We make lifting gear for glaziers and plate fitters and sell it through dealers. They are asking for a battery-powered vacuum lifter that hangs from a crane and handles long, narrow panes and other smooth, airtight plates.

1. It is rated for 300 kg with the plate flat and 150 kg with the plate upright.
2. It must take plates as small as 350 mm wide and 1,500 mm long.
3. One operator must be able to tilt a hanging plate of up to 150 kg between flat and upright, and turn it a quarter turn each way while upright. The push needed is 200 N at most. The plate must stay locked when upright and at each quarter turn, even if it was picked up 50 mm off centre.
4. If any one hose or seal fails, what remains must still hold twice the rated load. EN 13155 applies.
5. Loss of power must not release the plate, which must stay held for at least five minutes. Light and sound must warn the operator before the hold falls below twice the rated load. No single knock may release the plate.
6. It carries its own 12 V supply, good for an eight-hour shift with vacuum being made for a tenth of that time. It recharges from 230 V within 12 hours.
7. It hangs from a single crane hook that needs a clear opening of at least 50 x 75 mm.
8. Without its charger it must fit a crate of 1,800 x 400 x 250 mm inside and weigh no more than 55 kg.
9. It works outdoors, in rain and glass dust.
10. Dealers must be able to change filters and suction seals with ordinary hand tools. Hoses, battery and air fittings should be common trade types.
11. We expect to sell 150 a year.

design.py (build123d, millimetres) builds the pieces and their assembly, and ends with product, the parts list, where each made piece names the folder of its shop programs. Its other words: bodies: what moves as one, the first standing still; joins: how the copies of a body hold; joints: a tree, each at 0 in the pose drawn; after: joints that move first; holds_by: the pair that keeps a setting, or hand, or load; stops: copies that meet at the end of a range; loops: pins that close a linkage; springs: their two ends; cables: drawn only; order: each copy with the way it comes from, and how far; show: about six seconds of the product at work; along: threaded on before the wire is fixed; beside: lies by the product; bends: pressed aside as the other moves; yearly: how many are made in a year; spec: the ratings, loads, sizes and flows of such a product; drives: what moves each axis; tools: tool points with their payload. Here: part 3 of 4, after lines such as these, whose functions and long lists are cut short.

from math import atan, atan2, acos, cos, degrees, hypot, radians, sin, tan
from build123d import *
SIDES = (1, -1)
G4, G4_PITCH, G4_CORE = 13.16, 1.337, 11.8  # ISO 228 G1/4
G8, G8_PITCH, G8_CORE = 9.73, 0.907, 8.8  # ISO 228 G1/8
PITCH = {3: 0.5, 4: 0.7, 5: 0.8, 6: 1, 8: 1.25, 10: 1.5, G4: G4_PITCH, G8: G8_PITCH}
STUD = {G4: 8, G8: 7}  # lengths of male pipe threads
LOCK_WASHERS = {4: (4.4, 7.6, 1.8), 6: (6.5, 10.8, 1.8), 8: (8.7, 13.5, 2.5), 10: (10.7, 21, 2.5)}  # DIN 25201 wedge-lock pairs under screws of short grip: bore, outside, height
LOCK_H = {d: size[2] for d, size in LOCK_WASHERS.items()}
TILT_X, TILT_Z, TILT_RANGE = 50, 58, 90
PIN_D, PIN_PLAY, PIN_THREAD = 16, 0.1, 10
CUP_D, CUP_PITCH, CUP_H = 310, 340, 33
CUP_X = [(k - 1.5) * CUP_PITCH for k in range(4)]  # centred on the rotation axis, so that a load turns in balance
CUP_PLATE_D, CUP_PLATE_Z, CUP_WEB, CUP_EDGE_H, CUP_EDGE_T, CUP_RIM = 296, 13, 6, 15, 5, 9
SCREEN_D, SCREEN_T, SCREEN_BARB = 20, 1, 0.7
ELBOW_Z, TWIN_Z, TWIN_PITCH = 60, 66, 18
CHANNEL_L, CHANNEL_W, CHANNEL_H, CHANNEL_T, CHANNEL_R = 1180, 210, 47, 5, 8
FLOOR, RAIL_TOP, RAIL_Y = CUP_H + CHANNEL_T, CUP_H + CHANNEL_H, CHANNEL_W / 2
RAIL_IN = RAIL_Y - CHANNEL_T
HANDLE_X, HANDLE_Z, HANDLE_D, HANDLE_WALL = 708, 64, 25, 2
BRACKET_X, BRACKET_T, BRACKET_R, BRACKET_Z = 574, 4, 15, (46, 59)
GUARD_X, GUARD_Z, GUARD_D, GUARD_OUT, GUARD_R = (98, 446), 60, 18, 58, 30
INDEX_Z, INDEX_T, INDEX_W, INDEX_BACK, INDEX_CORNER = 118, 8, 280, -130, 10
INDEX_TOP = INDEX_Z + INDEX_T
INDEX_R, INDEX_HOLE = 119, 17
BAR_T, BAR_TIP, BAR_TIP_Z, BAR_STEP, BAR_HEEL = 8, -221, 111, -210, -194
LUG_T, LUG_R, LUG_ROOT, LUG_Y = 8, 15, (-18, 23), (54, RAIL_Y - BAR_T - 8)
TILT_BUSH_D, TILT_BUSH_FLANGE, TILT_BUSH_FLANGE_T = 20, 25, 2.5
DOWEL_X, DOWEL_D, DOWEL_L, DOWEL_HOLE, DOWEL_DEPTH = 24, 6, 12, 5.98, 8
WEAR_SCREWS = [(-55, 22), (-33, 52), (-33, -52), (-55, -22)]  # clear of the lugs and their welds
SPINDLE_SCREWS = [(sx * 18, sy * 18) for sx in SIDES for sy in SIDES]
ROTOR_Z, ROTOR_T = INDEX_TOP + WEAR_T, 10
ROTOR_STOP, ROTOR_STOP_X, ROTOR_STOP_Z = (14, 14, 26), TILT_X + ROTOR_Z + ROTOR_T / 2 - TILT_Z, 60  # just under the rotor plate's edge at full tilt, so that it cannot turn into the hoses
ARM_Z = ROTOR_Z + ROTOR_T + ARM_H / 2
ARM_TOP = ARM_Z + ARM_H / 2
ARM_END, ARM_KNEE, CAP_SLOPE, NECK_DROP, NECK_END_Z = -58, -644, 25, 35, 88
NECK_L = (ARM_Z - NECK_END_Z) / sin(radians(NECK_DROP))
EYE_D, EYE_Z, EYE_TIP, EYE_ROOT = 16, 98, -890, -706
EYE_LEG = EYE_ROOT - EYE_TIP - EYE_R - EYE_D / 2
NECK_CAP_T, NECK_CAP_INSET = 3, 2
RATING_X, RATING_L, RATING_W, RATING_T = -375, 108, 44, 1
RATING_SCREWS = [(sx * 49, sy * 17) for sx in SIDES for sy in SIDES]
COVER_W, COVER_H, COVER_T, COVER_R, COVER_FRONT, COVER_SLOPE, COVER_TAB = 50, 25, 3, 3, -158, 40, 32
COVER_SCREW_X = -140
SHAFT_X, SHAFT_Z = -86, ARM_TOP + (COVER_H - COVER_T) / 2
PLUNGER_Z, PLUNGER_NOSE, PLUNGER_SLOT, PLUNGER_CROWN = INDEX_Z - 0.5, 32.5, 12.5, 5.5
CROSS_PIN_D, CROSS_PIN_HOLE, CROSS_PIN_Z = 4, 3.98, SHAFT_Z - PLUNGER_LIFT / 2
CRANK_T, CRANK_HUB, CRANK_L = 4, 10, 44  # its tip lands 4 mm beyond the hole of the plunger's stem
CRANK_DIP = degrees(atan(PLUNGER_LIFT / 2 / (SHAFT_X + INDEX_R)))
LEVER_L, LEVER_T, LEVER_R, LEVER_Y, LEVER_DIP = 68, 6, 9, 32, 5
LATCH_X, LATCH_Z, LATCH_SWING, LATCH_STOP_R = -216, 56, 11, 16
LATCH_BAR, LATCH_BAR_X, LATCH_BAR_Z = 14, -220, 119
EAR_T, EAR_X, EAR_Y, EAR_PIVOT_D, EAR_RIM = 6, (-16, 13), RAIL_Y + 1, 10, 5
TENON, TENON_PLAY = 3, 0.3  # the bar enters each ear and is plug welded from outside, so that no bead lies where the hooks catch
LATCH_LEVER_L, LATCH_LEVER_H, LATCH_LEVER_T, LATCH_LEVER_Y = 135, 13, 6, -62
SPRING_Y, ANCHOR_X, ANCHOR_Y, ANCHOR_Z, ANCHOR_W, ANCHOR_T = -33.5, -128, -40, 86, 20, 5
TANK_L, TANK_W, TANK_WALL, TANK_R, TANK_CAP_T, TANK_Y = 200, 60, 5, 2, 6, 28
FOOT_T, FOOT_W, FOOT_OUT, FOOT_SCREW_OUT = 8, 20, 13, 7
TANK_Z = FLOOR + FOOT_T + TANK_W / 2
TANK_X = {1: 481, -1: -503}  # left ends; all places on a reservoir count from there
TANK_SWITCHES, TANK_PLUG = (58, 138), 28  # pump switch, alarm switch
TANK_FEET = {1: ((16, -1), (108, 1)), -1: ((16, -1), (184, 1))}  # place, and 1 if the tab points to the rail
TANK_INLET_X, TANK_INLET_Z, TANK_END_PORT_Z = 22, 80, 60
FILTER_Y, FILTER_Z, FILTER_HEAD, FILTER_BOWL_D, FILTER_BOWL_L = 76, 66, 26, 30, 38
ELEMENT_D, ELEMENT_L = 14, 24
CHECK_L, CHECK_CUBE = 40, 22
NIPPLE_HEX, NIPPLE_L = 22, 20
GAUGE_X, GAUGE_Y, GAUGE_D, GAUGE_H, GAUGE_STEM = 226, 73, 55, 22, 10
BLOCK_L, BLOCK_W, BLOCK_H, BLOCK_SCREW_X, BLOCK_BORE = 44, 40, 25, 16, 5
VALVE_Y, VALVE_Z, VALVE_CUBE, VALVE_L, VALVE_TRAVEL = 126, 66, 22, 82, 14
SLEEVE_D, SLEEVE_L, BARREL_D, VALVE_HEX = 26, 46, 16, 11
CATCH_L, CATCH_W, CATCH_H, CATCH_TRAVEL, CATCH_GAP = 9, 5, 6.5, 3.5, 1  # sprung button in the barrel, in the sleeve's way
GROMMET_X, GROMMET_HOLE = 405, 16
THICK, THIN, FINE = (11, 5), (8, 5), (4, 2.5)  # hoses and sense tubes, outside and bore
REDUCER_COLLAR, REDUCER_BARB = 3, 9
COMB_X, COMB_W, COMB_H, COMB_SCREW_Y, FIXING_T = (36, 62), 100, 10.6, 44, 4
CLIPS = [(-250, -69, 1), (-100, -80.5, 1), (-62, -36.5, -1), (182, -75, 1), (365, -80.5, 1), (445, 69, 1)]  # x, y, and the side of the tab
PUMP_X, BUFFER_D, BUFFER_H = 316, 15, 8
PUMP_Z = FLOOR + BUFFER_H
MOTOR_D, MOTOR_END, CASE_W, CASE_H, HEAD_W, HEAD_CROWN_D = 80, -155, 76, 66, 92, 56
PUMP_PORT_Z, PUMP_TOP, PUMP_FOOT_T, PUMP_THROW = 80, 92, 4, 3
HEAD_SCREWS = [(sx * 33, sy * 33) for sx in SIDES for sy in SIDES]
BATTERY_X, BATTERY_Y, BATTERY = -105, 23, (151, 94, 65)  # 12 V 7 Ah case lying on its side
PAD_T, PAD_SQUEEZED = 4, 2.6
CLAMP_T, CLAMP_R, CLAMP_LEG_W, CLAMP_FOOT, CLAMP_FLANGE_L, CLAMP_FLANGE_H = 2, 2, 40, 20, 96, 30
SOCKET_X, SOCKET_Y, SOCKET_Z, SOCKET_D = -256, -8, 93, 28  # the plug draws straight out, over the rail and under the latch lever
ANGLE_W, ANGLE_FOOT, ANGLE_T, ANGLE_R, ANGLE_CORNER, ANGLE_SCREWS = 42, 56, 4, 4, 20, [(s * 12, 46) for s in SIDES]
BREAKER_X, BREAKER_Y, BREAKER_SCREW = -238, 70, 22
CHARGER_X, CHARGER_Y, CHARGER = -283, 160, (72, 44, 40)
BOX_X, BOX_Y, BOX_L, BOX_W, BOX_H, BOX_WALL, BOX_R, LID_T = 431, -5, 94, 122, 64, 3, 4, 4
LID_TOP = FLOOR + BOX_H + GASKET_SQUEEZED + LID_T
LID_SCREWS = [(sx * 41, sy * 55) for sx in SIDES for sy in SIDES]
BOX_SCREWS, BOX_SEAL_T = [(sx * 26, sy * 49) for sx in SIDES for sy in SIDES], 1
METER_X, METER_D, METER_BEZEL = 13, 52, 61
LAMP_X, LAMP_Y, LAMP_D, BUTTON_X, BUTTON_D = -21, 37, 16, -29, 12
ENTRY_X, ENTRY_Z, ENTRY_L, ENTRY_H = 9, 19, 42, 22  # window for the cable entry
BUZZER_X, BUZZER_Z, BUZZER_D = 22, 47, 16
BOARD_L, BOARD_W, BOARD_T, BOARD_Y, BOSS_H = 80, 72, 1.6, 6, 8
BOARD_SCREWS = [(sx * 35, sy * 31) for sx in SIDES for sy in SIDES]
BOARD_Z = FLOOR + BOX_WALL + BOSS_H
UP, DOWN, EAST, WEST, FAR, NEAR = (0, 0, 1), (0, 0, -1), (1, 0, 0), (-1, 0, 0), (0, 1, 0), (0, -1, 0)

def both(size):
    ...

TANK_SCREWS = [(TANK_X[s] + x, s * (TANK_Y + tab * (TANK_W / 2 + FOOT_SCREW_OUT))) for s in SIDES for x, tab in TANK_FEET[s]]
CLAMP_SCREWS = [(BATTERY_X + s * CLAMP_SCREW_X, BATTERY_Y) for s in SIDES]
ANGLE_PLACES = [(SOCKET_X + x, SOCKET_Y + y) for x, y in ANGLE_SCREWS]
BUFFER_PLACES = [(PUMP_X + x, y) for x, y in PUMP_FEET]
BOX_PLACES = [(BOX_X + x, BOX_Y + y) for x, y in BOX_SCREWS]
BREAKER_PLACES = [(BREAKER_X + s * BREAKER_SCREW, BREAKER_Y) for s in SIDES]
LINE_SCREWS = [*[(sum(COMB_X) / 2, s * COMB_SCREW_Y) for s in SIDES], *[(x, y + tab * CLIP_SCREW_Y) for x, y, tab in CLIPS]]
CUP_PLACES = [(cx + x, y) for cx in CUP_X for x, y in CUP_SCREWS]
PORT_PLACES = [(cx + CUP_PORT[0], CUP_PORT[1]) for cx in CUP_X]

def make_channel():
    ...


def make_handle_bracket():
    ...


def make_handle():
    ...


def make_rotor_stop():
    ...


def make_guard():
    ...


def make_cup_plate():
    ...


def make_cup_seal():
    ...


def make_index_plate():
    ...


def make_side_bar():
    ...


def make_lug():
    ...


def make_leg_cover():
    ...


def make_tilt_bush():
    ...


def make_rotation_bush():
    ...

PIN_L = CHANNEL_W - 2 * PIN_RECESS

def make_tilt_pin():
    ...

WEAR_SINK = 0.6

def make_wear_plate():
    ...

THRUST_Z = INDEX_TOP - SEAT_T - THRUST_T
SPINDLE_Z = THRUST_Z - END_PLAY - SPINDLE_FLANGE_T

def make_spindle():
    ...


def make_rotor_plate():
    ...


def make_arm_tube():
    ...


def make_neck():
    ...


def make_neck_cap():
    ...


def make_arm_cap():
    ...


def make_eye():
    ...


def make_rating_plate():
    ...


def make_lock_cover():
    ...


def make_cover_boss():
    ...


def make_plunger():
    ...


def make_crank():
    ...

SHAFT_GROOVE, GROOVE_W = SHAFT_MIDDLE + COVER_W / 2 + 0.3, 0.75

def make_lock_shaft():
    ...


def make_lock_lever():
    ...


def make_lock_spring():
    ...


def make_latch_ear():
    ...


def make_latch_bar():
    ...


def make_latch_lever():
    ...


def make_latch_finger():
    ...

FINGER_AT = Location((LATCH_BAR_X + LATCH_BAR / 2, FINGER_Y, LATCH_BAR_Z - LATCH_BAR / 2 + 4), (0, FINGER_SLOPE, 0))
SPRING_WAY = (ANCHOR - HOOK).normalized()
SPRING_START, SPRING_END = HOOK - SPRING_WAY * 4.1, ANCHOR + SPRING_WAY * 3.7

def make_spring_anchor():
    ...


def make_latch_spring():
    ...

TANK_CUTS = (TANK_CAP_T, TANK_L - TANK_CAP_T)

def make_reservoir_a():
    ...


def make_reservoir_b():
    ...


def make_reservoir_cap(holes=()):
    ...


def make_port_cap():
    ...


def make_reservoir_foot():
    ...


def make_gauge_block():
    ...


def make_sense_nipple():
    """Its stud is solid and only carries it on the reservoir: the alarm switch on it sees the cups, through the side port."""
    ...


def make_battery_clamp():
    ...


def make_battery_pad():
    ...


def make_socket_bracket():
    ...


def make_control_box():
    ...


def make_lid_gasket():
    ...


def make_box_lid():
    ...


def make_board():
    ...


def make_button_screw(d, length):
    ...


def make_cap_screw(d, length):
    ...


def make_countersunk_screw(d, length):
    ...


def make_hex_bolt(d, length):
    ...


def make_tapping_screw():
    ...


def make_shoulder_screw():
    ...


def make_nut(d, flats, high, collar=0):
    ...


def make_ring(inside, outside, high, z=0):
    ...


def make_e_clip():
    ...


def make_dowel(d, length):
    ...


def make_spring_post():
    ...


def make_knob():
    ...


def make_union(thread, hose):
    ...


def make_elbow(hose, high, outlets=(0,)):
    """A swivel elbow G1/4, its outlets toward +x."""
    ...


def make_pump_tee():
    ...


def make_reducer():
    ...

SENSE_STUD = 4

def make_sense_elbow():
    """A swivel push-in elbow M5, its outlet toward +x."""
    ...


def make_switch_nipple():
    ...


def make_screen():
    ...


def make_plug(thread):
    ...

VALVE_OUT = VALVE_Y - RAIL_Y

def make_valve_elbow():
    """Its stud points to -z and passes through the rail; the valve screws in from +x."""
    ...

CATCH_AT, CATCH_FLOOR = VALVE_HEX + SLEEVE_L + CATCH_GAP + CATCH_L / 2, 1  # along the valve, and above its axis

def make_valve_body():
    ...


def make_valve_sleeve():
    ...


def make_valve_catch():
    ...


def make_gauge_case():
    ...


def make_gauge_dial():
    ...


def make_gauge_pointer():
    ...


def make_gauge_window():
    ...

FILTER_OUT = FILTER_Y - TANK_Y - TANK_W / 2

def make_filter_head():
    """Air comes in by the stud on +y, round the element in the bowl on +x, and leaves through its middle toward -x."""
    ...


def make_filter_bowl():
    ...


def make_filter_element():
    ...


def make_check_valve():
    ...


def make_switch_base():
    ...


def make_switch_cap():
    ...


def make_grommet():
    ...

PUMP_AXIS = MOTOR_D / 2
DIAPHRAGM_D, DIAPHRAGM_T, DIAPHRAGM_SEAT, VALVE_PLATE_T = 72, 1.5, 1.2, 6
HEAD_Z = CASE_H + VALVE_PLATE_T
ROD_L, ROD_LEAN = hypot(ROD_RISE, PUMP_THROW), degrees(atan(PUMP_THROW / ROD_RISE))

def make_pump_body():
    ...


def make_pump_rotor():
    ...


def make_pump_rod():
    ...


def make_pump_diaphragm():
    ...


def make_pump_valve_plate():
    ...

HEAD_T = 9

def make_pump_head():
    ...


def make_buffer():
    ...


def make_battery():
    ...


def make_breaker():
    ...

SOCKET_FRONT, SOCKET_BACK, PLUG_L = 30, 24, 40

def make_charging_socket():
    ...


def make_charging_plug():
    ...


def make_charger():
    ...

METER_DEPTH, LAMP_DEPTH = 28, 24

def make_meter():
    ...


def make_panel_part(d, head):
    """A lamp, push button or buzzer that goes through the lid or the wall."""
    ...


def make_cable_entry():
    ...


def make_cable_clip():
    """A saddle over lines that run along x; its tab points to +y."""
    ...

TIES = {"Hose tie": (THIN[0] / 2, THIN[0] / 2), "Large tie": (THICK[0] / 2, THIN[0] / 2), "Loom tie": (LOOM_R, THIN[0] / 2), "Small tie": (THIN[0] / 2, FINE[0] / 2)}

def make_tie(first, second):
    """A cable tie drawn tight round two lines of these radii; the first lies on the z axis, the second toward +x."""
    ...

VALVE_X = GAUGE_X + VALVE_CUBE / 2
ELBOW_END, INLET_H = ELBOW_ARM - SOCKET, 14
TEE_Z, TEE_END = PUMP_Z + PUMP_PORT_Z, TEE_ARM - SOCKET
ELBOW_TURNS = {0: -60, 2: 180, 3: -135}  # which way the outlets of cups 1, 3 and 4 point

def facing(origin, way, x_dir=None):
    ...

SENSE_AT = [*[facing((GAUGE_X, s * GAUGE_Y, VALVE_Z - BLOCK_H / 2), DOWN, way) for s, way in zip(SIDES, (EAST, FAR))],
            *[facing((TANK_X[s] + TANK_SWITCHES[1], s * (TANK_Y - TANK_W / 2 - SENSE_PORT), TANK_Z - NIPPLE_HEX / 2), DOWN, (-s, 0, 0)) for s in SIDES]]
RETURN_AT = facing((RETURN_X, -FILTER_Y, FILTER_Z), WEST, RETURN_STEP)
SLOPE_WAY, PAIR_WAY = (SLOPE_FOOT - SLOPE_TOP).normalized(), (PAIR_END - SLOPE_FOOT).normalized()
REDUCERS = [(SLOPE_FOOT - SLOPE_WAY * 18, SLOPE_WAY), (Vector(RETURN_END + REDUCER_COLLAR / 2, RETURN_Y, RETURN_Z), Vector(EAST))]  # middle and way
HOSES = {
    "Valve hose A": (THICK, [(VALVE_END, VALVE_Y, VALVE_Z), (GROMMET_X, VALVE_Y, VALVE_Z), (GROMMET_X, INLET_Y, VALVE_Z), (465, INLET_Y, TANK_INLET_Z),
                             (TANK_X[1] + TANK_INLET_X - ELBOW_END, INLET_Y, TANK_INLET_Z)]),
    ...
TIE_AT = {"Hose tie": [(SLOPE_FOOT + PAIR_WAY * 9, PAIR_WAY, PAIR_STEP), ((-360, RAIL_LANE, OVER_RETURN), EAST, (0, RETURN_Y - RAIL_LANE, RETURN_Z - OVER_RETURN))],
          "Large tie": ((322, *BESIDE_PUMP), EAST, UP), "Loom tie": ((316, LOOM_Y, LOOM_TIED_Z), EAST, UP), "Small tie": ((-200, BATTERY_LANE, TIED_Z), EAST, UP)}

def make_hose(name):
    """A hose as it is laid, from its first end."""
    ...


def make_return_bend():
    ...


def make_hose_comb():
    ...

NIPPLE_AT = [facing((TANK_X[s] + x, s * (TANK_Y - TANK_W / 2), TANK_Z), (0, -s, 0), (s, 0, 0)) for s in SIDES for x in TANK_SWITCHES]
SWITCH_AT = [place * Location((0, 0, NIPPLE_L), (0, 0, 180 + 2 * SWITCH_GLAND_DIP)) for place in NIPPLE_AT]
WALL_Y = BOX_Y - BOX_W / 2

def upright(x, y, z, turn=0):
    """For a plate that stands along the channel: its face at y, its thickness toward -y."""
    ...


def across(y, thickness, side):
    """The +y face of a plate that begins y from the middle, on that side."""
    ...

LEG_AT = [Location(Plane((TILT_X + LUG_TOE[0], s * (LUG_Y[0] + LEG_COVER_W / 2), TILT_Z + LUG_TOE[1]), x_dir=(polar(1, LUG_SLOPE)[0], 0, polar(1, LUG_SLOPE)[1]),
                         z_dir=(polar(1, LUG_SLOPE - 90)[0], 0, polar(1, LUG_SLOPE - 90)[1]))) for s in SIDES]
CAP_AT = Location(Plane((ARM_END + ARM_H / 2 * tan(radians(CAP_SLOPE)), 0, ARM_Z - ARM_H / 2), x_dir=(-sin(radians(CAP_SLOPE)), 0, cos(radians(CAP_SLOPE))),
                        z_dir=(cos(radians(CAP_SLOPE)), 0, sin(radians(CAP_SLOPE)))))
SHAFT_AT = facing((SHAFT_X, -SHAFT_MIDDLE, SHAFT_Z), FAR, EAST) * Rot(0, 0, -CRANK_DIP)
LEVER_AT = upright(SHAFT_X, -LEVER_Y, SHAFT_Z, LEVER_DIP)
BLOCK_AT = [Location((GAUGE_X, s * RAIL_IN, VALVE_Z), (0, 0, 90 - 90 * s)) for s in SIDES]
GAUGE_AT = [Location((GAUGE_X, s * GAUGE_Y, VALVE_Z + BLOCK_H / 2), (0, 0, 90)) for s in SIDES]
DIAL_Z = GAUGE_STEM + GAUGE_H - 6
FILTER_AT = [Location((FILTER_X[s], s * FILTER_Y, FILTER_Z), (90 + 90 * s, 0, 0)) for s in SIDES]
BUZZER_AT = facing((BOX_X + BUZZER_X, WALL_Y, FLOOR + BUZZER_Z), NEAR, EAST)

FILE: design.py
PUMP_AT, LID_AT = Pos(PUMP_X, 0, PUMP_Z), Pos(BOX_X, BOX_Y, LID_TOP)

if __name__ == "__main__":
    handle_bracket, guard, cup_plate, cup_seal, side_bar, lug, leg_cover = make_handle_bracket(), make_guard(), make_cup_plate(), make_cup_seal(), make_side_bar(), make_lug(), make_leg_cover()
    tilt_bush, latch_ear, reservoir_cap, reservoir_foot, gauge_block = make_tilt_bush(), make_latch_ear(), make_reservoir_cap(), make_reservoir_foot(), make_gauge_block()
    m8x20, m5x12, m4x12, m4x8, m4x6, m3x5, m4x20 = [make_button_screw(*size) for size in ((8, 20), (5, 12), (4, 12), (4, 8), (4, 6), (3, 5), (4, 20))]
    spindle_screw, wear_screw, lid_screw = [make_countersunk_screw(*size) for size in ((8, 25), (5, 12), (3, 12))]
    pin_bolt, stop_screw, pivot_screw, board_screw = make_hex_bolt(PIN_THREAD, 20), make_cap_screw(6, 14), make_shoulder_screw(), make_tapping_screw()
    pivot_nut, stop_nut, lamp_nut, insert = make_nut(8, 13, 6.8), make_nut(6, 10, 5.2, 1.8), make_nut(LAMP_D, 19, 4), make_ring(3, 4, 6, -6)
    thick_union, thin_union, cup_elbow, screen, plug = make_union(G4, THICK), make_union(G8, THIN), make_elbow(THIN, ELBOW_Z - CUP_H), make_screen(), make_plug(G4)
    valve_elbow, valve_body, valve_sleeve, grommet, buffer = make_valve_elbow(), make_valve_body(), make_valve_sleeve(), make_grommet(), make_buffer()
    gauge_case, gauge_dial, gauge_pointer, gauge_window = make_gauge_case(), make_gauge_dial(), make_gauge_pointer(), make_gauge_window()
    filter_head, filter_bowl, filter_element, check_valve = make_filter_head(), make_filter_bowl(), make_filter_element(), make_check_valve()
    switch_base, switch_cap, lamp, cable_clip = make_switch_base(), make_switch_cap(), make_panel_part(LAMP_D, 19), make_cable_clip()
    medium_union, switch_nipple, sense_nipple, sense_elbow, valve_catch, reducer = make_union(G4, THIN), make_switch_nipple(), make_sense_nipple(), make_sense_elbow(), make_valve_catch(), make_reducer()
    box_washer, ties = make_ring(4.1, 9, BOX_SEAL_T), {name: make_tie(*size) for name, size in TIES.items()}
    rotor_stop, lock_washers = make_rotor_stop(), {d: make_ring(*size) for d, size in LOCK_WASHERS.items()}
    hoses = {name: Pos(points[0]) * make_hose(name) for name, (size, points) in HOSES.items()}

    assembly = Compound(children=[
        Pos(0, 0, CUP_H) * make_channel(),  # Channel-1
        *[upright(HANDLE_X, across(RAIL_Y, BRACKET_T, s), HANDLE_Z) * handle_bracket for s in SIDES],  # Handle bracket
        upright(HANDLE_X, RAIL_Y, HANDLE_Z) * make_handle(),  # Handle-1
        *[Location((ROTOR_STOP_X, s * RAIL_IN, ROTOR_STOP_Z), (0, 0, 90 - 90 * s)) * rotor_stop for s in SIDES],  # Rotor stop
        *[Location((sum(GUARD_X) / 2, s * RAIL_Y, GUARD_Z), (0, 0, 90 - 90 * s)) * guard for s in SIDES],  # Guard
        *[facing((x, s * RAIL_IN, GUARD_Z), (0, -s, 0)) * lock_washers[8] for s in SIDES for x in GUARD_X],  # Guard lock washer
        *[facing((x, s * (RAIL_IN - LOCK_H[8]), GUARD_Z), (0, -s, 0)) * m8x20 for s in SIDES for x in GUARD_X],  # Guard screw
        *[Pos(x, 0, CUP_PLATE_Z) * cup_plate for x in CUP_X],  # Cup plate
        *[Pos(x, 0, 0) * cup_seal for x in CUP_X],  # Cup seal
        *[Pos(x, y, CUP_PLATE_Z - SCREEN_T) * screen for x, y in PORT_PLACES],  # Cup screen
        *[Pos(x, y, FLOOR) * lock_washers[8] for x, y in CUP_PLACES],  # Cup lock washer
        *[Pos(x, y, FLOOR + LOCK_H[8]) * m8x20 for x, y in CUP_PLACES],  # Cup screw
        *[Location((*PORT_PLACES[k], CUP_H), (0, 0, turn)) * cup_elbow for k, turn in ELBOW_TURNS.items()],  # Cup elbow
        Pos(*PORT_PLACES[1], CUP_H) * make_elbow(THIN, TWIN_Z - CUP_H, both(TWIN_PITCH)),  # Twin elbow-1

        Pos(0, 0, INDEX_Z) * make_index_plate(),  # Index plate-1
        *[upright(0, across(RAIL_Y - BAR_T, BAR_T, s), RAIL_TOP) * side_bar for s in SIDES],  # Side bar
        *[upright(TILT_X, across(y, LUG_T, s), TILT_Z) * lug for s in SIDES for y in LUG_Y],  # Lug
        *[place * leg_cover for place in LEG_AT],  # Leg cover
        *[facing((TILT_X, s * y, TILT_Z), (0, s * way, 0)) * tilt_bush for s in SIDES
          for y, way in ((LUG_Y[0] - TILT_BUSH_FLANGE_T, 1), (LUG_Y[1] + LUG_T + TILT_BUSH_FLANGE_T, -1))],  # Tilt bush
        upright(TILT_X, PIN_L / 2, TILT_Z) * make_tilt_pin(),  # Tilt pin-1
        *[facing((TILT_X, s * RAIL_Y, TILT_Z), (0, s, 0)) * lock_washers[PIN_THREAD] for s in SIDES],  # Pin washer
        *[facing((TILT_X, s * (RAIL_Y + LOCK_H[PIN_THREAD]), TILT_Z), (0, s, 0)) * pin_bolt for s in SIDES],  # Pin bolt
        Pos(0, 0, THRUST_Z) * make_rotation_bush(),  # Rotation bush-1
        Pos(0, 0, INDEX_TOP) * make_wear_plate(),  # Wear plate-1
        *[Pos(x, y, ROTOR_Z - WEAR_SINK) * wear_screw for x, y in WEAR_SCREWS],  # Wear screw

        Pos(0, 0, SPINDLE_Z) * make_spindle(),  # Spindle-1
        Pos(DOWEL_X, 0, ROTOR_Z - DOWEL_DEPTH) * make_dowel(DOWEL_D, DOWEL_L),  # Spindle dowel-1
        Pos(0, 0, ROTOR_Z) * make_rotor_plate(),  # Rotor plate-1
        *[Pos(x, y, ROTOR_Z + ROTOR_T) * spindle_screw for x, y in SPINDLE_SCREWS],  # Spindle screw
        Pos(0, 0, ARM_Z) * make_arm_tube(),  # Arm tube-1
        Location((ARM_KNEE, 0, ARM_Z), (0, -NECK_DROP, 0)) * make_neck(),  # Neck-1
        Pos(ARM_KNEE - NECK_L * cos(radians(NECK_DROP)), 0, NECK_END_Z - NECK_CAP_T) * make_neck_cap(),  # Neck cap-1
        CAP_AT * make_arm_cap(),  # Arm cap-1
        Pos(EYE_ROOT - EYE_LEG, 0, EYE_Z) * make_eye(),  # Eye-1
        Pos(RATING_X, 0, ARM_TOP) * make_rating_plate(),  # Rating plate-1
        *[Pos(RATING_X + x, y, ARM_TOP + RATING_T) * m3x5 for x, y in RATING_SCREWS],  # Rating screw
        Pos(0, 0, ARM_TOP) * make_lock_cover(),  # Lock cover-1
        Pos(COVER_SCREW_X, 0, ARM_TOP) * make_cover_boss(),  # Cover boss-1
        Pos(COVER_SCREW_X, 0, ARM_TOP + COVER_H) * lock_washers[6],  # Cover lock washer-1
        Pos(COVER_SCREW_X, 0, ARM_TOP + COVER_H + LOCK_H[6]) * make_hex_bolt(6, 12),  # Cover bolt-1
        Pos(-INDEX_R, 0, PLUNGER_Z) * make_plunger(),  # Plunger-1
        upright(-INDEX_R, 5, CROSS_PIN_Z) * make_dowel(CROSS_PIN_D, 10),  # Cross pin-1
        Pos(-INDEX_R, 0, PLUNGER_Z + PLUNGER_NOSE) * make_lock_spring(),  # Lock spring-1
        upright(SHAFT_X, CRANK_T / 2, SHAFT_Z, CRANK_DIP) * make_crank(),  # Crank-1
        SHAFT_AT * make_lock_shaft(),  # Lock shaft-1
        SHAFT_AT * Location((0, 0, SHAFT_GROOVE + 0.02), (0, 0, 90)) * make_e_clip(),  # Shaft clip-1
        LEVER_AT * make_lock_lever(),  # Lock lever-1
        LEVER_AT * Pos(-LEVER_L, 0, LEVER_T) * make_knob(),  # Knob-1

        *[upright(LATCH_X, across(EAR_Y, EAR_T, s), LATCH_Z) * latch_ear for s in SIDES],  # Latch ear
        upright(LATCH_BAR_X, EAR_Y + TENON, LATCH_BAR_Z) * make_latch_bar(),  # Latch bar-1
        upright(LATCH_BAR_X - LATCH_BAR / 2, LATCH_LEVER_Y, LATCH_BAR_Z) * make_latch_lever(),  # Latch lever-1
        FINGER_AT * make_latch_finger(),  # Latch finger-1
        *[facing((LATCH_X, s * RAIL_Y, LATCH_Z), (0, s, 0)) * pivot_screw for s in SIDES],  # Pivot screw
        *[facing((LATCH_X, s * RAIL_IN, LATCH_Z), (0, -s, 0), EAST) * pivot_nut for s in SIDES],  # Pivot nut
        *[facing((LATCH_X, s * RAIL_Y, LATCH_Z + LATCH_STOP_R), (0, s, 0)) * stop_screw for s in SIDES],  # Stop screw
        *[facing((LATCH_X, s * RAIL_IN, LATCH_Z + LATCH_STOP_R), (0, -s, 0), EAST) * stop_nut for s in SIDES],  # Stop nut
        upright(ANCHOR_X, ANCHOR_Y, ANCHOR_Z) * make_spring_anchor(),  # Spring anchor-1
        facing((ANCHOR_X, ANCHOR_Y, ANCHOR_Z), FAR, UP) * make_spring_post(),  # Spring post-1
        facing(SPRING_START, SPRING_WAY, SPRING_WAY.cross(Vector(FAR))) * make_latch_spring(),  # Latch spring-1

        Pos(TANK_X[1], TANK_Y, TANK_Z) * make_reservoir_a(),  # Reservoir A-1
        Pos(TANK_X[-1], -TANK_Y, TANK_Z) * make_reservoir_b(),  # Reservoir B-1
        *[facing((TANK_X[s] + x, s * TANK_Y, TANK_Z), EAST, FAR) * reservoir_cap for s, x in ((1, 0), (1, TANK_CUTS[1]), (-1, 0))],  # Reservoir cap
        facing((TANK_X[-1] + TANK_CUTS[1], -TANK_Y, TANK_Z), EAST, FAR) * make_port_cap(),  # Port cap-1
        *[Location((TANK_X[s] + x, s * TANK_Y, FLOOR), (0, 0, 90 - 90 * s * tab)) * reservoir_foot for s in SIDES for x, tab in TANK_FEET[s]],  # Reservoir foot
        *[Pos(x, y, FLOOR + FOOT_T) * m4x12 for x, y in TANK_SCREWS],  # Foot screw
        *[Pos(TANK_X[s] + TANK_PLUG, s * TANK_Y, TANK_Z + TANK_W / 2) * plug for s in SIDES],  # Test plug
        *[place * switch_nipple for place in NIPPLE_AT[::2]],  # Switch nipple
        *[place * sense_nipple for place in NIPPLE_AT[1::2]],  # Sense nipple
        *[place * sense_elbow for place in SENSE_AT],  # Sense elbow
        *[place * switch_base for place in SWITCH_AT],  # Switch base
        *[place * switch_cap for place in SWITCH_AT],  # Switch cap
        *[place * filter_head for place in FILTER_AT],  # Filter head
        *[place * facing((FILTER_HEAD / 2, 0, 0), EAST) * filter_bowl for place in FILTER_AT],  # Filter bowl
        *[place * facing((FILTER_HEAD / 2, 0, 0), EAST) * filter_element for place in FILTER_AT],  # Filter element
        *[place * facing((-FILTER_HEAD / 2, 0, 0), WEST, FAR) * check_valve for place in FILTER_AT],  # Check valve
        FILTER_AT[0] * facing((-FILTER_HEAD / 2 - CHECK_L, 0, 0), WEST) * medium_union,  # Medium union-1
        facing((TANK_X[-1] + TANK_L, -TANK_Y, TANK_END_PORT_Z), EAST) * medium_union,  # Medium union-2
        *[facing((VALVE_X + VALVE_L, s * VALVE_Y, VALVE_Z), EAST) * thick_union for s in SIDES],  # Large union
        FILTER_AT[1] * facing((-FILTER_HEAD / 2 - CHECK_L, 0, 0), WEST) * thick_union,  # Large union-3
        facing((TANK_X[1] + TANK_INLET_X, TANK_Y + TANK_W / 2, TANK_INLET_Z), FAR, WEST) * make_elbow(THICK, INLET_H),  # Reservoir elbow-1

        *[place * gauge_block for place in BLOCK_AT],  # Gauge block
        *[facing((GAUGE_X + k * BLOCK_SCREW_X, s * RAIL_Y, VALVE_Z), (0, s, 0)) * m5x12 for s in SIDES for k in SIDES],  # Block screw
        *[facing((GAUGE_X + k * BLOCK_L / 2, s * GAUGE_Y, VALVE_Z), (k, 0, 0), UP) * thin_union for s, k in ((1, -1), (-1, -1), (-1, 1))],  # Small union
        facing((GAUGE_X + BLOCK_L / 2, GAUGE_Y, VALVE_Z), EAST) * make_plug(G8),  # Block plug-1
        *[place * gauge_case for place in GAUGE_AT],  # Gauge case
        *[place * Pos(0, 0, DIAL_Z) * gauge_dial for place in GAUGE_AT],  # Gauge dial
        *[place * Location((0, 0, DIAL_Z + 1), (0, 0, -45)) * gauge_pointer for place in GAUGE_AT],  # Gauge pointer
        *[place * Pos(0, 0, DIAL_Z + 4) * gauge_window for place in GAUGE_AT],  # Gauge window
        *[facing((GAUGE_X, s * RAIL_Y, VALVE_Z), (0, s, 0), EAST) * valve_elbow for s in SIDES],  # Valve elbow
        *[facing((VALVE_X, s * VALVE_Y, VALVE_Z), EAST, UP) * valve_body for s in SIDES],  # Valve body
        *[facing((VALVE_X + VALVE_HEX, s * VALVE_Y, VALVE_Z), EAST) * valve_sleeve for s in SIDES],  # Valve sleeve
        *[Pos(VALVE_X + CATCH_AT, s * VALVE_Y, VALVE_Z + CATCH_FLOOR + CATCH_TRAVEL) * valve_catch for s in SIDES],  # Valve catch
        *[facing((GROMMET_X, s * RAIL_IN, VALVE_Z), (0, s, 0)) * grommet for s in SIDES],  # Grommet

        *[Pos(x, y, FLOOR) * buffer for x, y in BUFFER_PLACES],  # Pump buffer
        PUMP_AT * make_pump_body(),  # Pump body-1
        PUMP_AT * Pos(0, 0, PUMP_AXIS) * make_pump_rotor(),  # Pump rotor-1
        PUMP_AT * Location((0, PUMP_THROW, PUMP_AXIS), (ROD_LEAN, 0, 0)) * make_pump_rod(),  # Pump rod-1
        PUMP_AT * Pos(0, 0, CASE_H - DIAPHRAGM_SEAT) * make_pump_diaphragm(),  # Pump diaphragm-1
        PUMP_AT * Pos(0, 0, CASE_H) * make_pump_valve_plate(),  # Pump valve plate-1
        PUMP_AT * Pos(0, 0, HEAD_Z) * make_pump_head(),  # Pump head-1
        *[PUMP_AT * Pos(x, y, HEAD_Z + HEAD_T) * m4x20 for x, y in HEAD_SCREWS],  # Pump head screw
        *[Pos(x, y, PUMP_Z + PUMP_FOOT_T) * m4x8 for x, y in BUFFER_PLACES],  # Pump screw
        facing((PUMP_X + HEAD_W / 2, 0, TEE_Z), EAST, DOWN) * make_pump_tee(),  # Pump tee-1

        Pos(BATTERY_X, BATTERY_Y, FLOOR) * make_battery_pad(),  # Battery pad-1
        Pos(BATTERY_X, BATTERY_Y, FLOOR + PAD_SQUEEZED) * make_battery(),  # Battery-1
        Pos(BATTERY_X, BATTERY_Y, FLOOR) * make_battery_clamp(),  # Battery clamp-1
        *[Pos(x, y, FLOOR + CLAMP_T) * lock_washers[4] for x, y in CLAMP_SCREWS],  # Clamp lock washer
        *[Pos(x, y, FLOOR + CLAMP_T + LOCK_H[4]) * m4x8 for x, y in CLAMP_SCREWS],  # Clamp screw
        *[Pos(x, y, FLOOR + ANGLE_T) * m4x8 for x, y in ANGLE_PLACES],  # Bracket screw
        Pos(BREAKER_X, BREAKER_Y, FLOOR) * make_breaker(),  # Breaker-1
        *[Pos(x, y, FLOOR + 2) * m4x6 for x, y in BREAKER_PLACES],  # Breaker screw
        Pos(SOCKET_X, SOCKET_Y, FLOOR) * make_socket_bracket(),  # Socket bracket-1
        facing((SOCKET_X, SOCKET_Y, SOCKET_Z), NEAR, EAST) * make_charging_socket(),  # Charging socket-1
        facing((SOCKET_X, SOCKET_Y + ANGLE_T, SOCKET_Z), FAR, UP) * make_nut(SOCKET_D, 34, 5),  # Socket nut-1
        facing((SOCKET_X, SOCKET_Y - SOCKET_FRONT, SOCKET_Z), NEAR, EAST) * make_charging_plug(),  # Charging plug-1
        Pos(CHARGER_X, CHARGER_Y, 0) * make_charger(),  # Charger-1

        Pos(BOX_X, BOX_Y, FLOOR) * make_control_box(),  # Control box-1
        *[Pos(x, y, FLOOR + BOX_WALL) * box_washer for x, y in BOX_PLACES],  # Box washer
        *[Pos(x, y, FLOOR + BOX_WALL + BOX_SEAL_T) * m4x8 for x, y in BOX_PLACES],  # Box screw
        *[Pos(BOX_X + x, BOX_Y + y, FLOOR + BOX_H) * insert for x, y in LID_SCREWS],  # Insert
        facing((BOX_X + ENTRY_X, WALL_Y, FLOOR + ENTRY_Z), FAR, EAST) * make_cable_entry(),  # Cable entry-1
        Pos(BOX_X, BOX_Y + BOARD_Y, BOARD_Z) * make_board(),  # Board-1
        *[Pos(BOX_X + x, BOX_Y + BOARD_Y + y, BOARD_Z + BOARD_T) * board_screw for x, y in BOARD_SCREWS],  # Board screw
        BUZZER_AT * make_panel_part(BUZZER_D, 20),  # Buzzer-1
        BUZZER_AT * Pos(0, 0, -BOX_WALL - 4) * make_nut(BUZZER_D, 19, 4),  # Buzzer nut-1
        Pos(BOX_X, BOX_Y, FLOOR + BOX_H) * make_lid_gasket(),  # Lid gasket-1
        LID_AT * Pos(0, 0, -LID_T) * make_box_lid(),  # Box lid-1
        *[LID_AT * Pos(x, y, 0) * lid_screw for x, y in LID_SCREWS],  # Lid screw
        LID_AT * Pos(METER_X, 0, 0) * make_meter(),  # Battery meter-1
        LID_AT * Pos(METER_X, 0, 0) * make_ring(METER_D, METER_D + 7, 6, -LID_T - 6),  # Meter nut-1
        *[LID_AT * Pos(LAMP_X, s * LAMP_Y, 0) * lamp for s in SIDES],  # Lamp
        *[LID_AT * Pos(LAMP_X, s * LAMP_Y, -LID_T - 4) * lamp_nut for s in SIDES],  # Lamp nut
        LID_AT * Pos(BUTTON_X, 0, 0) * make_panel_part(BUTTON_D, 16),  # Power button-1
        LID_AT * Location((BUTTON_X, 0, -LID_T - 3), (0, 0, 30)) * make_nut(BUTTON_D, 15, 3),  # Button nut-1

        Pos(0, 0, FLOOR) * make_hose_comb(),  # Hose comb-1
        *[Location((x, y, FLOOR), (0, 0, 90 - 90 * tab)) * cable_clip for x, y, tab in CLIPS],  # Cable clip
        *[Pos(x, y, FLOOR + FIXING_T) * m4x8 for x, y in LINE_SCREWS],  # Clip screw
        hoses["Valve hose A"],  # Valve hose A-1
        hoses["Pump hose A"],  # Pump hose A-1
        hoses["Valve hose B"],  # Valve hose B-1
        hoses["Pump hose B"],  # Pump hose B-1
        hoses["Block hose A"],  # Block hose A-1
        hoses["Cup 3 hose"],  # Cup 3 hose-1
        hoses["Cup 1 hose"],  # Cup 1 hose-1
        hoses["Cup 4 hose"],  # Cup 4 hose-1
        hoses["Reservoir hose B"],  # Reservoir hose B-1
        hoses["Sense tube A"],  # Sense tube A-1
        hoses["Sense tube B"],  # Sense tube B-1
        RETURN_AT * make_return_bend(),  # Return bend-1
        *[facing(*place) * reducer for place in REDUCERS],  # Hose reducer
        *[facing(*place) * ties["Hose tie"] for place in TIE_AT["Hose tie"]],  # Hose tie
        facing(*TIE_AT["Large tie"]) * ties["Large tie"],  # Large tie-1
        facing(*TIE_AT["Loom tie"]) * ties["Loom tie"],  # Loom tie-1
        facing(*TIE_AT["Small tie"]) * ties["Small tie"],  # Small tie-1
    ])


# ---------------------------------------------------------------- product
YELLOW, GREY, BLACK, BRIGHT, ZINC, NICKEL, BLUE = "#f2b818 paint", "#9a9fa1 paint", "black plastic", "stainless steel", "zinc steel", "nickel", "#3f7fc4 rubber"
S460, S355, S235, ALLOY, ALUMINIUM, BRONZE = "structural steel S460MC", "structural steel S355", "mild steel S235", "alloy steel 42CrMo4", "aluminium 6061-T6", "phosphor bronze"
MADE = {
    "Channel": (S460, YELLOW), "Rotor plate": (S460, YELLOW),
    **{name: (S355, YELLOW) for name in ("Handle bracket", "Handle", "Rotor stop", "Index plate", "Side bar", "Lug", "Leg cover", "Arm tube", "Neck", "Arm cap", "Eye",
                                         "Latch ear", "Latch bar", "Latch lever", "Latch finger", "Spring anchor")},
    "Lock cover": (S235, YELLOW), "Cover boss": (S355, YELLOW),
    "Guard": ("aluminium 6061-T4", "#24282c paint"), "Cup plate": ("aluminium A356", "#4a4d50 paint"), "Cup seal": ("rubber EPDM", "black rubber"),
    "Tilt bush": (BRONZE, "bronze"), "Rotation bush": (BRONZE, "bronze"), "Tilt pin": (ALLOY, ZINC), "Spindle": (ALLOY, ZINC), "Plunger": (ALLOY, "blackened steel"),
    "Wear plate": (BRONZE, "bronze"), "Rating plate": ("aluminium 5052-H32", "aluminium"), "Crank": (S355, ZINC), "Lock shaft": (S355, ZINC),
    "Lock lever": (S355, ZINC), "Lock spring": ("stainless steel 304", BRIGHT), "Latch spring": ("stainless steel 304", BRIGHT),
    **{name: (ALUMINIUM, "aluminium") for name in ("Reservoir A", "Reservoir B", "Reservoir cap", "Port cap", "Reservoir foot", "Gauge block")},
    "Battery clamp": ("steel DC01", ZINC), "Socket bracket": (S235, ZINC), "Battery pad": ("foam", "black rubber"),
    "Control box": ("PA12", "#a9aeb0 paint"), "Box lid": ("PA12", "#a9aeb0 paint"), "Board": ("FR4", "green plastic"),
    "Neck cap": (S355, YELLOW), "Sense nipple": ("brass C360", NICKEL), "Lid gasket": ("foam", "black rubber"), "Hose comb": ("PA12", BLACK)}
# Screws and nuts in metal that have no lock washer go in with medium thread locker; the spindle screws' heads are painted over
STANDARD = {
    "Guard screw": "ISO7380 M8x20", "Cup screw": "ISO7380 M8x20", "Pin bolt": "ISO4017 M10x20", "Wear screw": "ISO10642 M5x12", "Spindle screw": "ISO10642 M8x25", "Rating screw": "ISO7380 M3x5",
    "Cover bolt": "ISO4017 M6x12", "Cross pin": "ISO2338 4x10", "Shaft clip": "DIN6799 6", "Pivot nut": "ISO4032 M8", "Stop screw": "ISO4762 M6x14", "Stop nut": "ISO7040 M6",
    "Foot screw": "ISO7380 M4x12", "Block screw": "ISO7380 M5x12", "Pump head screw": "ISO7380 M4x20", "Pump screw": "ISO7380 M4x8", "Clamp screw": "ISO7380 M4x8", "Bracket screw": "ISO7380 M4x8",
    "Breaker screw": "ISO7380 M4x6", "Box screw": "ISO7380 M4x8", "Insert": "INSERT M3x6", "Board screw": "TAPPING 2.9x9.5", "Lid screw": "ISO10642 M3x12",
    "Spindle dowel": "ISO2338 6x12", "Clip screw": "ISO7380 M4x8"}


def thread(male, d, start, way, length, pitch=None):
    return {"male": male, "d": d, "pitch": pitch or PITCH[d], "from": list(start), "to": list(Vector(start) + Vector(way) * length)}


def stud(d, length=None, pitch=None):
    return thread(True, d, (0, 0, 0), DOWN, length or STUD[d], pitch)


def bought(name, material, finish, grams, *threads, **more):
    return {"bought": name, "material": material, "finish": finish, "grams": grams, **({"threads": list(threads)} if threads else {}), **more}


PUMP = "diaphragm vacuum pump with DC motor 12 V 60 W, 28 l/min, 80 kPa"
GAUGE = "vacuum gauge 50 mm, 0 to -1 bar, G1/8 back"
SLIDE_VALVE = "hand slide valve 3/2 G1/4 with NBR seals and a sprung safety catch"
FILTER = "vacuum filter G1/4, 40 um"
SWITCH = "vacuum switch G1/4, adjustable, change-over contact 12 V 3 A"
# Pipe threads without a seal of their own (valves, filters, switches, gauges) are set to their angle in thread sealant
BOUGHT = {
    "Cup screen": bought("mesh screen 20 mm", "stainless steel 304", BRIGHT, 1),
    "Cup elbow": bought("tall swivel elbow G1/4 for 8 x 5 hose, with cap nut and seal", "brass", NICKEL, 40, stud(G4)),
    "Twin elbow": bought("twin swivel elbow G1/4 for 8 x 5 hose, with cap nuts and seal", "brass", NICKEL, 65, stud(G4)),
    "Reservoir elbow": bought("swivel elbow G1/4 for 11 x 5 hose, with cap nut and seal", "brass", NICKEL, 45, stud(G4)),
    "Large union": bought("straight union G1/4 for 11 x 5 hose, with cap nut and seal", "brass", NICKEL, 30, stud(G4)),
    "Medium union": bought("straight union G1/4 for 8 x 5 hose, with cap nut and seal", "brass", NICKEL, 24, stud(G4)),
    "Small union": bought("straight union G1/8 for 8 x 5 hose, with cap nut and seal", "brass", NICKEL, 18, stud(G8)),
    "Pump tee": bought("swivel tee G1/4 for 8 x 5 hose, with cap nuts and seal", "brass", NICKEL, 52, stud(G4)),
    "Hose reducer": bought("barbed connector for 5 mm bore", "brass", NICKEL, 4),
    "Sense elbow": bought("swivel push-in elbow M5 for 4 mm tube, with seal", "brass", NICKEL, 5, stud(5, SENSE_STUD)),
    "Switch nipple": bought("extension nipple G1/4 male to female", "brass", NICKEL, 48, stud(G4), thread(False, G4, (0, 0, NIPPLE_L), DOWN, 10)),
    "Test plug": bought("screw plug DIN 908 G1/4 with seal", "brass", NICKEL, 12, stud(G4)),
    "Block plug": bought("screw plug DIN 908 G1/8 with seal", "brass", NICKEL, 6, stud(G8)),
    "Valve elbow": bought("block elbow G1/4 male to female, its long stud coated with thread sealant", "brass", NICKEL, 75, stud(G4, CHANNEL_T + 9), thread(False, G4, (VALVE_CUBE / 2, 0, VALVE_OUT), WEST, 10)),
    "Valve body": bought(SLIDE_VALVE, "brass", NICKEL, 115, stud(G4), thread(False, G4, (0, 0, VALVE_L), DOWN, 10)),
    "Valve sleeve": bought(SLIDE_VALVE, "aluminium", "#2b2f36 paint", 32),
    "Valve catch": bought(SLIDE_VALVE, "stainless steel 304", BRIGHT, 2),
    "Gauge case": bought(GAUGE, "stainless steel 304", BRIGHT, 90, stud(G8)),
    "Gauge dial": bought(GAUGE, "aluminium", "white paint", 4),
    "Gauge pointer": bought(GAUGE, "aluminium", "black paint", 0.2),
    "Gauge window": bought(GAUGE, "PC", "clear", 3),
    "Filter head": bought(FILTER, "aluminium", "#55585b paint", 45, thread(True, G4, (0, FILTER_OUT, 0), FAR, STUD[G4]), thread(False, G4, (-FILTER_HEAD / 2, 0, 0), EAST, 10)),
    "Filter bowl": bought(FILTER, "PC", "#6d7780 plastic", 12),
    "Filter element": bought(FILTER, "HDPE", "white plastic", 2),
    "Check valve": bought("check valve G1/4 with NBR seat, flow toward the pump", "brass", NICKEL, 100, stud(G4), thread(False, G4, (0, 0, CHECK_L), DOWN, 10)),
    "Switch base": bought(SWITCH, "steel", ZINC, 130, stud(G4)),
    "Switch cap": bought(SWITCH, "PA6", BLACK, 90),
    "Grommet": bought("grommet 11 x 16 for a 5 mm wall", "rubber EPDM", "black rubber", 2),
    "Pump body": bought(PUMP, "aluminium", GREY, 2100, *[thread(False, 4, (x, y, CASE_H), DOWN, 6) for x, y in HEAD_SCREWS]),
    "Pump rotor": bought(PUMP, "steel", "steel", 850),
    "Pump rod": bought(PUMP, "aluminium", "aluminium", 40),
    "Pump diaphragm": bought(PUMP, "rubber EPDM", "black rubber", 8, flexible=True),
    "Pump valve plate": bought(PUMP, "aluminium", GREY, 100),
    "Pump head": bought(PUMP, "aluminium", GREY, 240, thread(False, G4, (HEAD_W / 2, 0, PUMP_PORT_Z - HEAD_Z), WEST, 10)),
    "Pump buffer": bought("vibration mount 15 x 8, M4 stud and M4 nut", "steel", "black rubber", 6, stud(4, 6), thread(False, 4, (0, 0, BUFFER_H), DOWN, 5)),
    **{f"{name} lock washer": bought(f"wedge-lock washer pair DIN 25201 M{d}", "steel", ZINC, grams) for name, d, grams in (("Guard", 8, 1.5), ("Cup", 8, 1.5), ("Cover", 6, 0.7), ("Clamp", 4, 0.4))},
    "Pin washer": bought("wedge-lock washer pair DIN 25201 M10, wide form", "steel", ZINC, 4.5),
    "Pivot screw": bought("shoulder screw ISO 7379 10 x 8, M8", "steel", ZINC, 20, stud(8, 13)),
    "Spring post": bought("spring post M5", "steel", ZINC, 3, stud(5, ANCHOR_T)),
    "Knob": bought("oval knob 29 x 44 with M6 stud", "bakelite", BLACK, 26, stud(6, LEVER_T)),
    "Battery": bought("sealed lead-acid battery 12 V 7 Ah", "ABS", "#3a3c3e plastic", 2300),
    "Breaker": bought("self-resetting circuit breaker 12 V 15 A with M5 studs", "PA6", "#b9b39a plastic", 30),
    "Charging socket": bought("charging socket ISO 4165, 12 V 16 A", "PA6", BLACK, 45, stud(SOCKET_D, SOCKET_BACK, 1.5)),
    "Socket nut": bought("panel nut M28 x 1.5", "PA6", BLACK, 4, thread(False, SOCKET_D, (0, 0, 0), UP, 5, 1.5)),
    "Charging plug": bought("charging plug ISO 4165 with a flat grip, 12 V 16 A", "PA6", "#5d6165 plastic", 30),
    "Charger": bought("plug-in lead-acid charger, double insulated, 12 V 1 A out", "PC", BLACK, 170),
    "Cable entry": bought("cable entry for seven leads, IP65, each hole sized to grip its lead", "rubber EPDM", "black rubber", 7),
    "Box washer": bought("bonded sealing washer M4", "steel", ZINC, 0.4),
    "Cable clip": bought("screw-on saddle clip 19 x 11", "PA6", BLACK, 1),
    **{name: bought("cable tie 3.6 x 100", "PA6", BLACK if name == "Loom tie" else "white plastic", 0.3, flexible=True) for name in TIES},
    "Buzzer": bought("panel buzzer 12 V 30 mA, 90 dB, 16 mm, IP65 with its seal", "PC", "#7a1f24 plastic", 10, stud(BUZZER_D, LAMP_DEPTH, 1)),
    "Buzzer nut": bought("panel nut M16 x 1", "brass", NICKEL, 3, thread(False, BUZZER_D, (0, 0, 0), UP, 4, 1)),
    "Battery meter": bought("battery meter 12 V 20 mA, 52 mm, with test button, IP65 with its seal", "ABS", "#26292c plastic", 55, stud(METER_D, METER_DEPTH, 1.5)),
    "Meter nut": bought("ring nut M52 x 1.5", "ABS", BLACK, 4, thread(False, METER_D, (0, 0, -LID_T), DOWN, 6, 1.5)),
    "Lamp": bought("green panel lamp 12 V 20 mA, 16 mm, IP65 with its seal", "PC", "#1f9d45 plastic", 8, stud(LAMP_D, LAMP_DEPTH, 1)),
    "Lamp nut": bought("panel nut M16 x 1", "brass", NICKEL, 3, thread(False, LAMP_D, (0, 0, 0), UP, 4, 1)),
    "Power button": bought("latching push switch 12 V 3 A, 12 mm, IP65 with its seal", "PC", "#f0cf1d plastic", 7, stud(BUTTON_D, LAMP_DEPTH, 0.75)),
    "Button nut": bought("panel nut M12 x 0.75", "brass", NICKEL, 2, thread(False, BUTTON_D, (0, 0, 0), UP, 3, 0.75)),
    "Return bend": bought("moulded 180 degree hose bend 11 x 5", "rubber NBR", BLUE, 8),
    **{name: {"bought": f"vacuum hose {size[0]} x {size[1]}, cut to length", "material": "TPU" if size == FINE else "rubber NBR",
              "finish": BLUE if name.endswith("B") or name in ("Cup 1 hose", "Cup 4 hose") else "black rubber"} for name, (size, points) in HOSES.items()}}


def each(name, *numbers):
    """Copies 1 to n of a piece, or the copies with the given numbers."""
    return [f"{name}-{k}" for k in (numbers if len(numbers) > 1 else range(1, numbers[0] + 1))]


def one(*names):
    return [f"{name}-1" for name in names]


def put(copies, way=None, travel=120):
    return {"put": [copies] if isinstance(copies, str) else copies, **({"from": list(way), "travel": travel} if way else {})}


def group(name, *steps):
    return {"group": name, "steps": list(steps)}


def side_steps(k, s):
    """Gauge block, slide valve and guard on one rail."""
    out, inward = (0, s, 0), (0, -s, 0)
    unions = [put("Small union-1", WEST, 20), put("Block plug-1", EAST, 20)] if s > 0 else [put("Small union-2", WEST, 20), put("Small union-3", EAST, 20)]
    return [group(f"block {k}", put(f"Gauge block-{k}"), *unions, put(f"Sense elbow-{k}", DOWN, 20)), put(f"@block {k}", UP), put(each("Block screw", 2 * k - 1, 2 * k), out, 20), put(f"Valve elbow-{k}", out, 30),
            put([f"Valve {part}-{k}" for part in ("body", "sleeve", "catch")], EAST, 20), put(f"Large union-{k}", EAST, 20), put(f"Grommet-{k}", out, 20),
            put([f"Gauge {part}-{k}" for part in ("case", "dial", "pointer", "window")], UP, 40), put(f"Guard-{k}", out, 60),
            *[put(each(name, 2 * k - 1, 2 * k), inward, 25) for name in ("Guard lock washer", "Guard screw")]]


def reservoir_steps(k, s, tube, caps, union):
    out, inward = (0, s, 0), (0, -s, 0)
    return [group(tube, put(f"{tube}-1"), put(caps[0], WEST, 20), put(caps[1], EAST, 20), put(each("Reservoir foot", 2 * k - 1, 2 * k), DOWN, 20), put(f"Test plug-{k}", UP, 20),
                  put([f"Switch nipple-{k}", f"Sense nipple-{k}"], inward, 20), put(f"Sense elbow-{k + 2}", DOWN, 20),
                  *[put([f"Switch base-{n}", f"Switch cap-{n}"], inward, 20) for n in (2 * k - 1, 2 * k)], put(f"Filter head-{k}", out, 20)),
            put(f"@{tube}", UP), put(each("Foot screw", 2 * k - 1, 2 * k), UP), put(f"Check valve-{k}", WEST, 12), put(union, WEST, 12)]


TIED = {"Hose tie-1": ("Reservoir hose B", "Pump hose B"), "Hose tie-2": ("Pump hose B", "Cup 1 hose"), "Large tie-1": ("Valve hose B", "Pump hose B"), "Loom tie-1": ("Cup 4 hose",),
        "Small tie-1": ("Reservoir hose B", "Sense tube B")}
UP_THE_CAP, PAST_THE_BOSS = [(-sin(radians(lean)), 0, cos(radians(lean))) for lean in (CAP_SLOPE, 12)]
INTO_THE_HOSE = {"put": ["Hose reducer-1"], "path": [list(SLOPE_WAY * (REDUCER_BARB + 2)), [-20, 0, 3], [0, 0, 80]]}
ORDER = [
    # Each weldment is welded and finished before anything is fitted to it; the cup seals are moulded on their plates, not pushed on
    put("Channel-1"), put("Handle bracket-1", FAR, 20), put("Handle bracket-2", NEAR, 20), put("Handle-1", UP, 40), put("Rotor stop-1", NEAR, 40), put("Rotor stop-2", FAR, 40), put("Spring anchor-1", UP, 60), put("Spring post-1", FAR, 20),
    *[step for k in range(1, 5) for step in (group(f"cup {k}", put(f"Cup plate-{k}"), put(f"Cup seal-{k}", DOWN, 30), put(f"Cup screen-{k}", DOWN, 20)), put(f"@cup {k}", DOWN, 40))],
    *[put(each(name, len(CUP_PLACES)), UP, 60) for name in ("Cup lock washer", "Cup screw")],
    put(one("Hose comb") + each("Cable clip", len(CLIPS)), UP, 60), put(each("Clip screw", len(LINE_SCREWS)), UP, 60),
    put(each("Cup elbow", 3) + one("Twin elbow"), UP, 60),
    *side_steps(1, 1), *side_steps(2, -1),
    *reservoir_steps(1, 1, "Reservoir A", each("Reservoir cap", 2), "Medium union-1"), put("Reservoir elbow-1", FAR, 10),
    *reservoir_steps(2, -1, "Reservoir B", ["Reservoir cap-3", "Port cap-1"], "Large union-3"), put("Medium union-2", EAST, 20),
    put(each("Pump buffer", 4), UP, 60),
    group("pump", put([f"Pump {part}-1" for part in ("body", "rotor", "rod", "diaphragm", "valve plate", "head")]), put(each("Pump head screw", 4), UP, 30), put("Pump tee-1", EAST, 20)),
    put("@pump", UP), put(each("Pump screw", 4), UP),
    put("Battery pad-1", UP), put("Battery-1", UP), put("Battery clamp-1", UP),
    put("Socket bracket-1", UP), put(each("Clamp lock washer", 2), UP), put(each("Clamp screw", 2) + each("Bracket screw", 2), UP), put("Breaker-1", UP), put(each("Breaker screw", 2), UP),
    put("Charging socket-1", NEAR, 40), put("Socket nut-1", FAR, 32),
    group("box", put("Control box-1"), put(each("Insert", 4), UP, 20), put("Cable entry-1", NEAR, 20)), put("@box", UP),
    put(each("Box washer", 4), UP), put(each("Box screw", 4), UP), put("Board-1", UP), put(each("Board screw", 4), UP),
    put("Buzzer-1", NEAR, 26), put("Buzzer nut-1", FAR, 26), put("Lid gasket-1", UP, 20),
    group("lid", put("Box lid-1"), put(one("Battery meter", "Power button") + each("Lamp", 2), UP, 40), put(one("Meter nut", "Button nut") + each("Lamp nut", 2), DOWN, 40)),
    put("@lid", UP, 60), put(each("Lid screw", 4), UP, 30),
    group("latch", put("Latch bar-1"), put("Latch ear-1", FAR, 20), put("Latch ear-2", NEAR, 20), put("Latch lever-1", WEST, 20), put("Latch finger-1", EAST, 20)), put("@latch", UP),
    *[step for k, s in ((1, 1), (2, -1)) for name in ("Pivot", "Stop")
      for step in (put(f"{name} screw-{k}", (0, s, 0), 30), {"put": [f"{name} nut-{k}"], "path": [[0, -s * 9.5, 0], [20, 0, 0], [0, 0, 80]]})],
    {"put": ["Latch spring-1"], "in_place": "threaded"},  # it is hooked into the finger and stretched over the post
    put("Return bend-1", WEST, 14), put("Hose reducer-2", EAST, 12),
    *[step for name in HOSES for step in ({"put": [f"{name}-1"], "in_place": "threaded"}, *[INTO_THE_HOSE] * (name == "Valve hose B"))],
    *[{"put": [tie], "in_place": "tied"} for tie in TIED],
    # Yoke, arm and spindle are screwed together on the bench; the dowel brings the four threads under their holes
    group("head",
          put("Index plate-1"), put(each("Lug", 1, 3), DOWN, 30), put(each("Lug", 2, 4), DOWN, 30), put(each("Leg cover", 2), EAST, 40), put(each("Side bar", 2), DOWN, 30),
          put(each("Tilt bush", 1, 4), NEAR, 15), put(each("Tilt bush", 2, 3), FAR, 15), put("Rotation bush-1", DOWN, 20), put("Wear plate-1", UP, 20), put(each("Wear screw", 4), UP, 20),
          group("arm", put("Arm tube-1"), put("Neck-1", WEST, 40), put("Neck cap-1", DOWN, 20), put("Eye-1", WEST, 100), put("Rotor plate-1", DOWN, 30), put("Arm cap-1", EAST, 30),
                put("Cover boss-1", UP, 30), put("Rating plate-1", UP, 20), put(each("Rating screw", 4), UP, 20),
                put("Lock spring-1", DOWN, 60), put("Plunger-1", DOWN, 80), put("Crank-1", PAST_THE_BOSS, 40), put("Cross pin-1", NEAR, 40),
                put("Lock cover-1", UP_THE_CAP, 40), put("Cover lock washer-1", UP, 20), put("Cover bolt-1", UP, 40),
                group("lever", put("Lock shaft-1"), put("Lock lever-1", NEAR, 20), put("Knob-1", NEAR, 20)), put("@lever", NEAR, 70), put("Shaft clip-1", WEST, 20)),
          put("@arm", UP, 60),
          group("spindle", put("Spindle-1"), put("Spindle dowel-1", UP, 20)), put("@spindle", DOWN, 40), put(each("Spindle screw", 4), UP, 40)),
    {"put": ["@head"], "path": [[10, 0, 0], [0, 0, 120]]}, put("Tilt pin-1", NEAR, 230), put("Pin washer-1", FAR, 20), put("Pin washer-2", NEAR, 20), put("Pin bolt-1", FAR, 30), put("Pin bolt-2", NEAR, 30),
    # Element and bowl go on last, by the way that the user takes to change them: over the rail, down, and along onto the head
    *[{"put": [f"Filter {part}-{k}"], "path": [[ELEMENT_L + 1, 0, 0], [0, 0, 30], [0, s * 60, 0]]} for k, s in ((1, 1), (2, -1)) for part in ("element", "bowl")],
    put("Charging plug-1", NEAR, 120), put("Charger-1", UP, 60)]

product = {
    "name": "In-line vacuum lifter, 12 V, two circuits, 150/300 kg",
    "yearly": 150,
    "pieces": {**{name: {"folder": name.lower().replace(" ", "_"), "material": material, "finish": finish} for name, (material, finish) in MADE.items()},
               **{name: {"bought": size, "finish": {"Spindle screw": YELLOW, "Insert": "brass"}.get(name, ZINC)} for name, size in STANDARD.items()}, **BOUGHT},

    "bodies": {
        "frame": ["Channel-1"],
        "yoke": one("Index plate", "Rotation bush", "Wear plate") + each("Side bar", 2) + each("Lug", 4) + each("Leg cover", 2) + each("Tilt bush", 4) + each("Wear screw", 4),
        "arm": one("Spindle", "Spindle dowel", "Rotor plate", "Arm tube", "Neck", "Neck cap", "Arm cap", "Eye", "Rating plate", "Lock cover", "Cover boss", "Cover lock washer", "Cover bolt", "Lock spring")
        + each("Spindle screw", 4) + each("Rating screw", 4),
        "lever": one("Lock shaft", "Lock lever", "Knob", "Crank", "Shaft clip"),
        "plunger": one("Plunger", "Cross pin"),
        "latch": each("Latch ear", 2) + one("Latch bar", "Latch lever", "Latch finger"),
        "sleeve A": ["Valve sleeve-1"], "sleeve B": ["Valve sleeve-2"], "catch A": ["Valve catch-1"], "catch B": ["Valve catch-2"], "pump rotor": ["Pump rotor-1"], "pump rod": ["Pump rod-1"]},
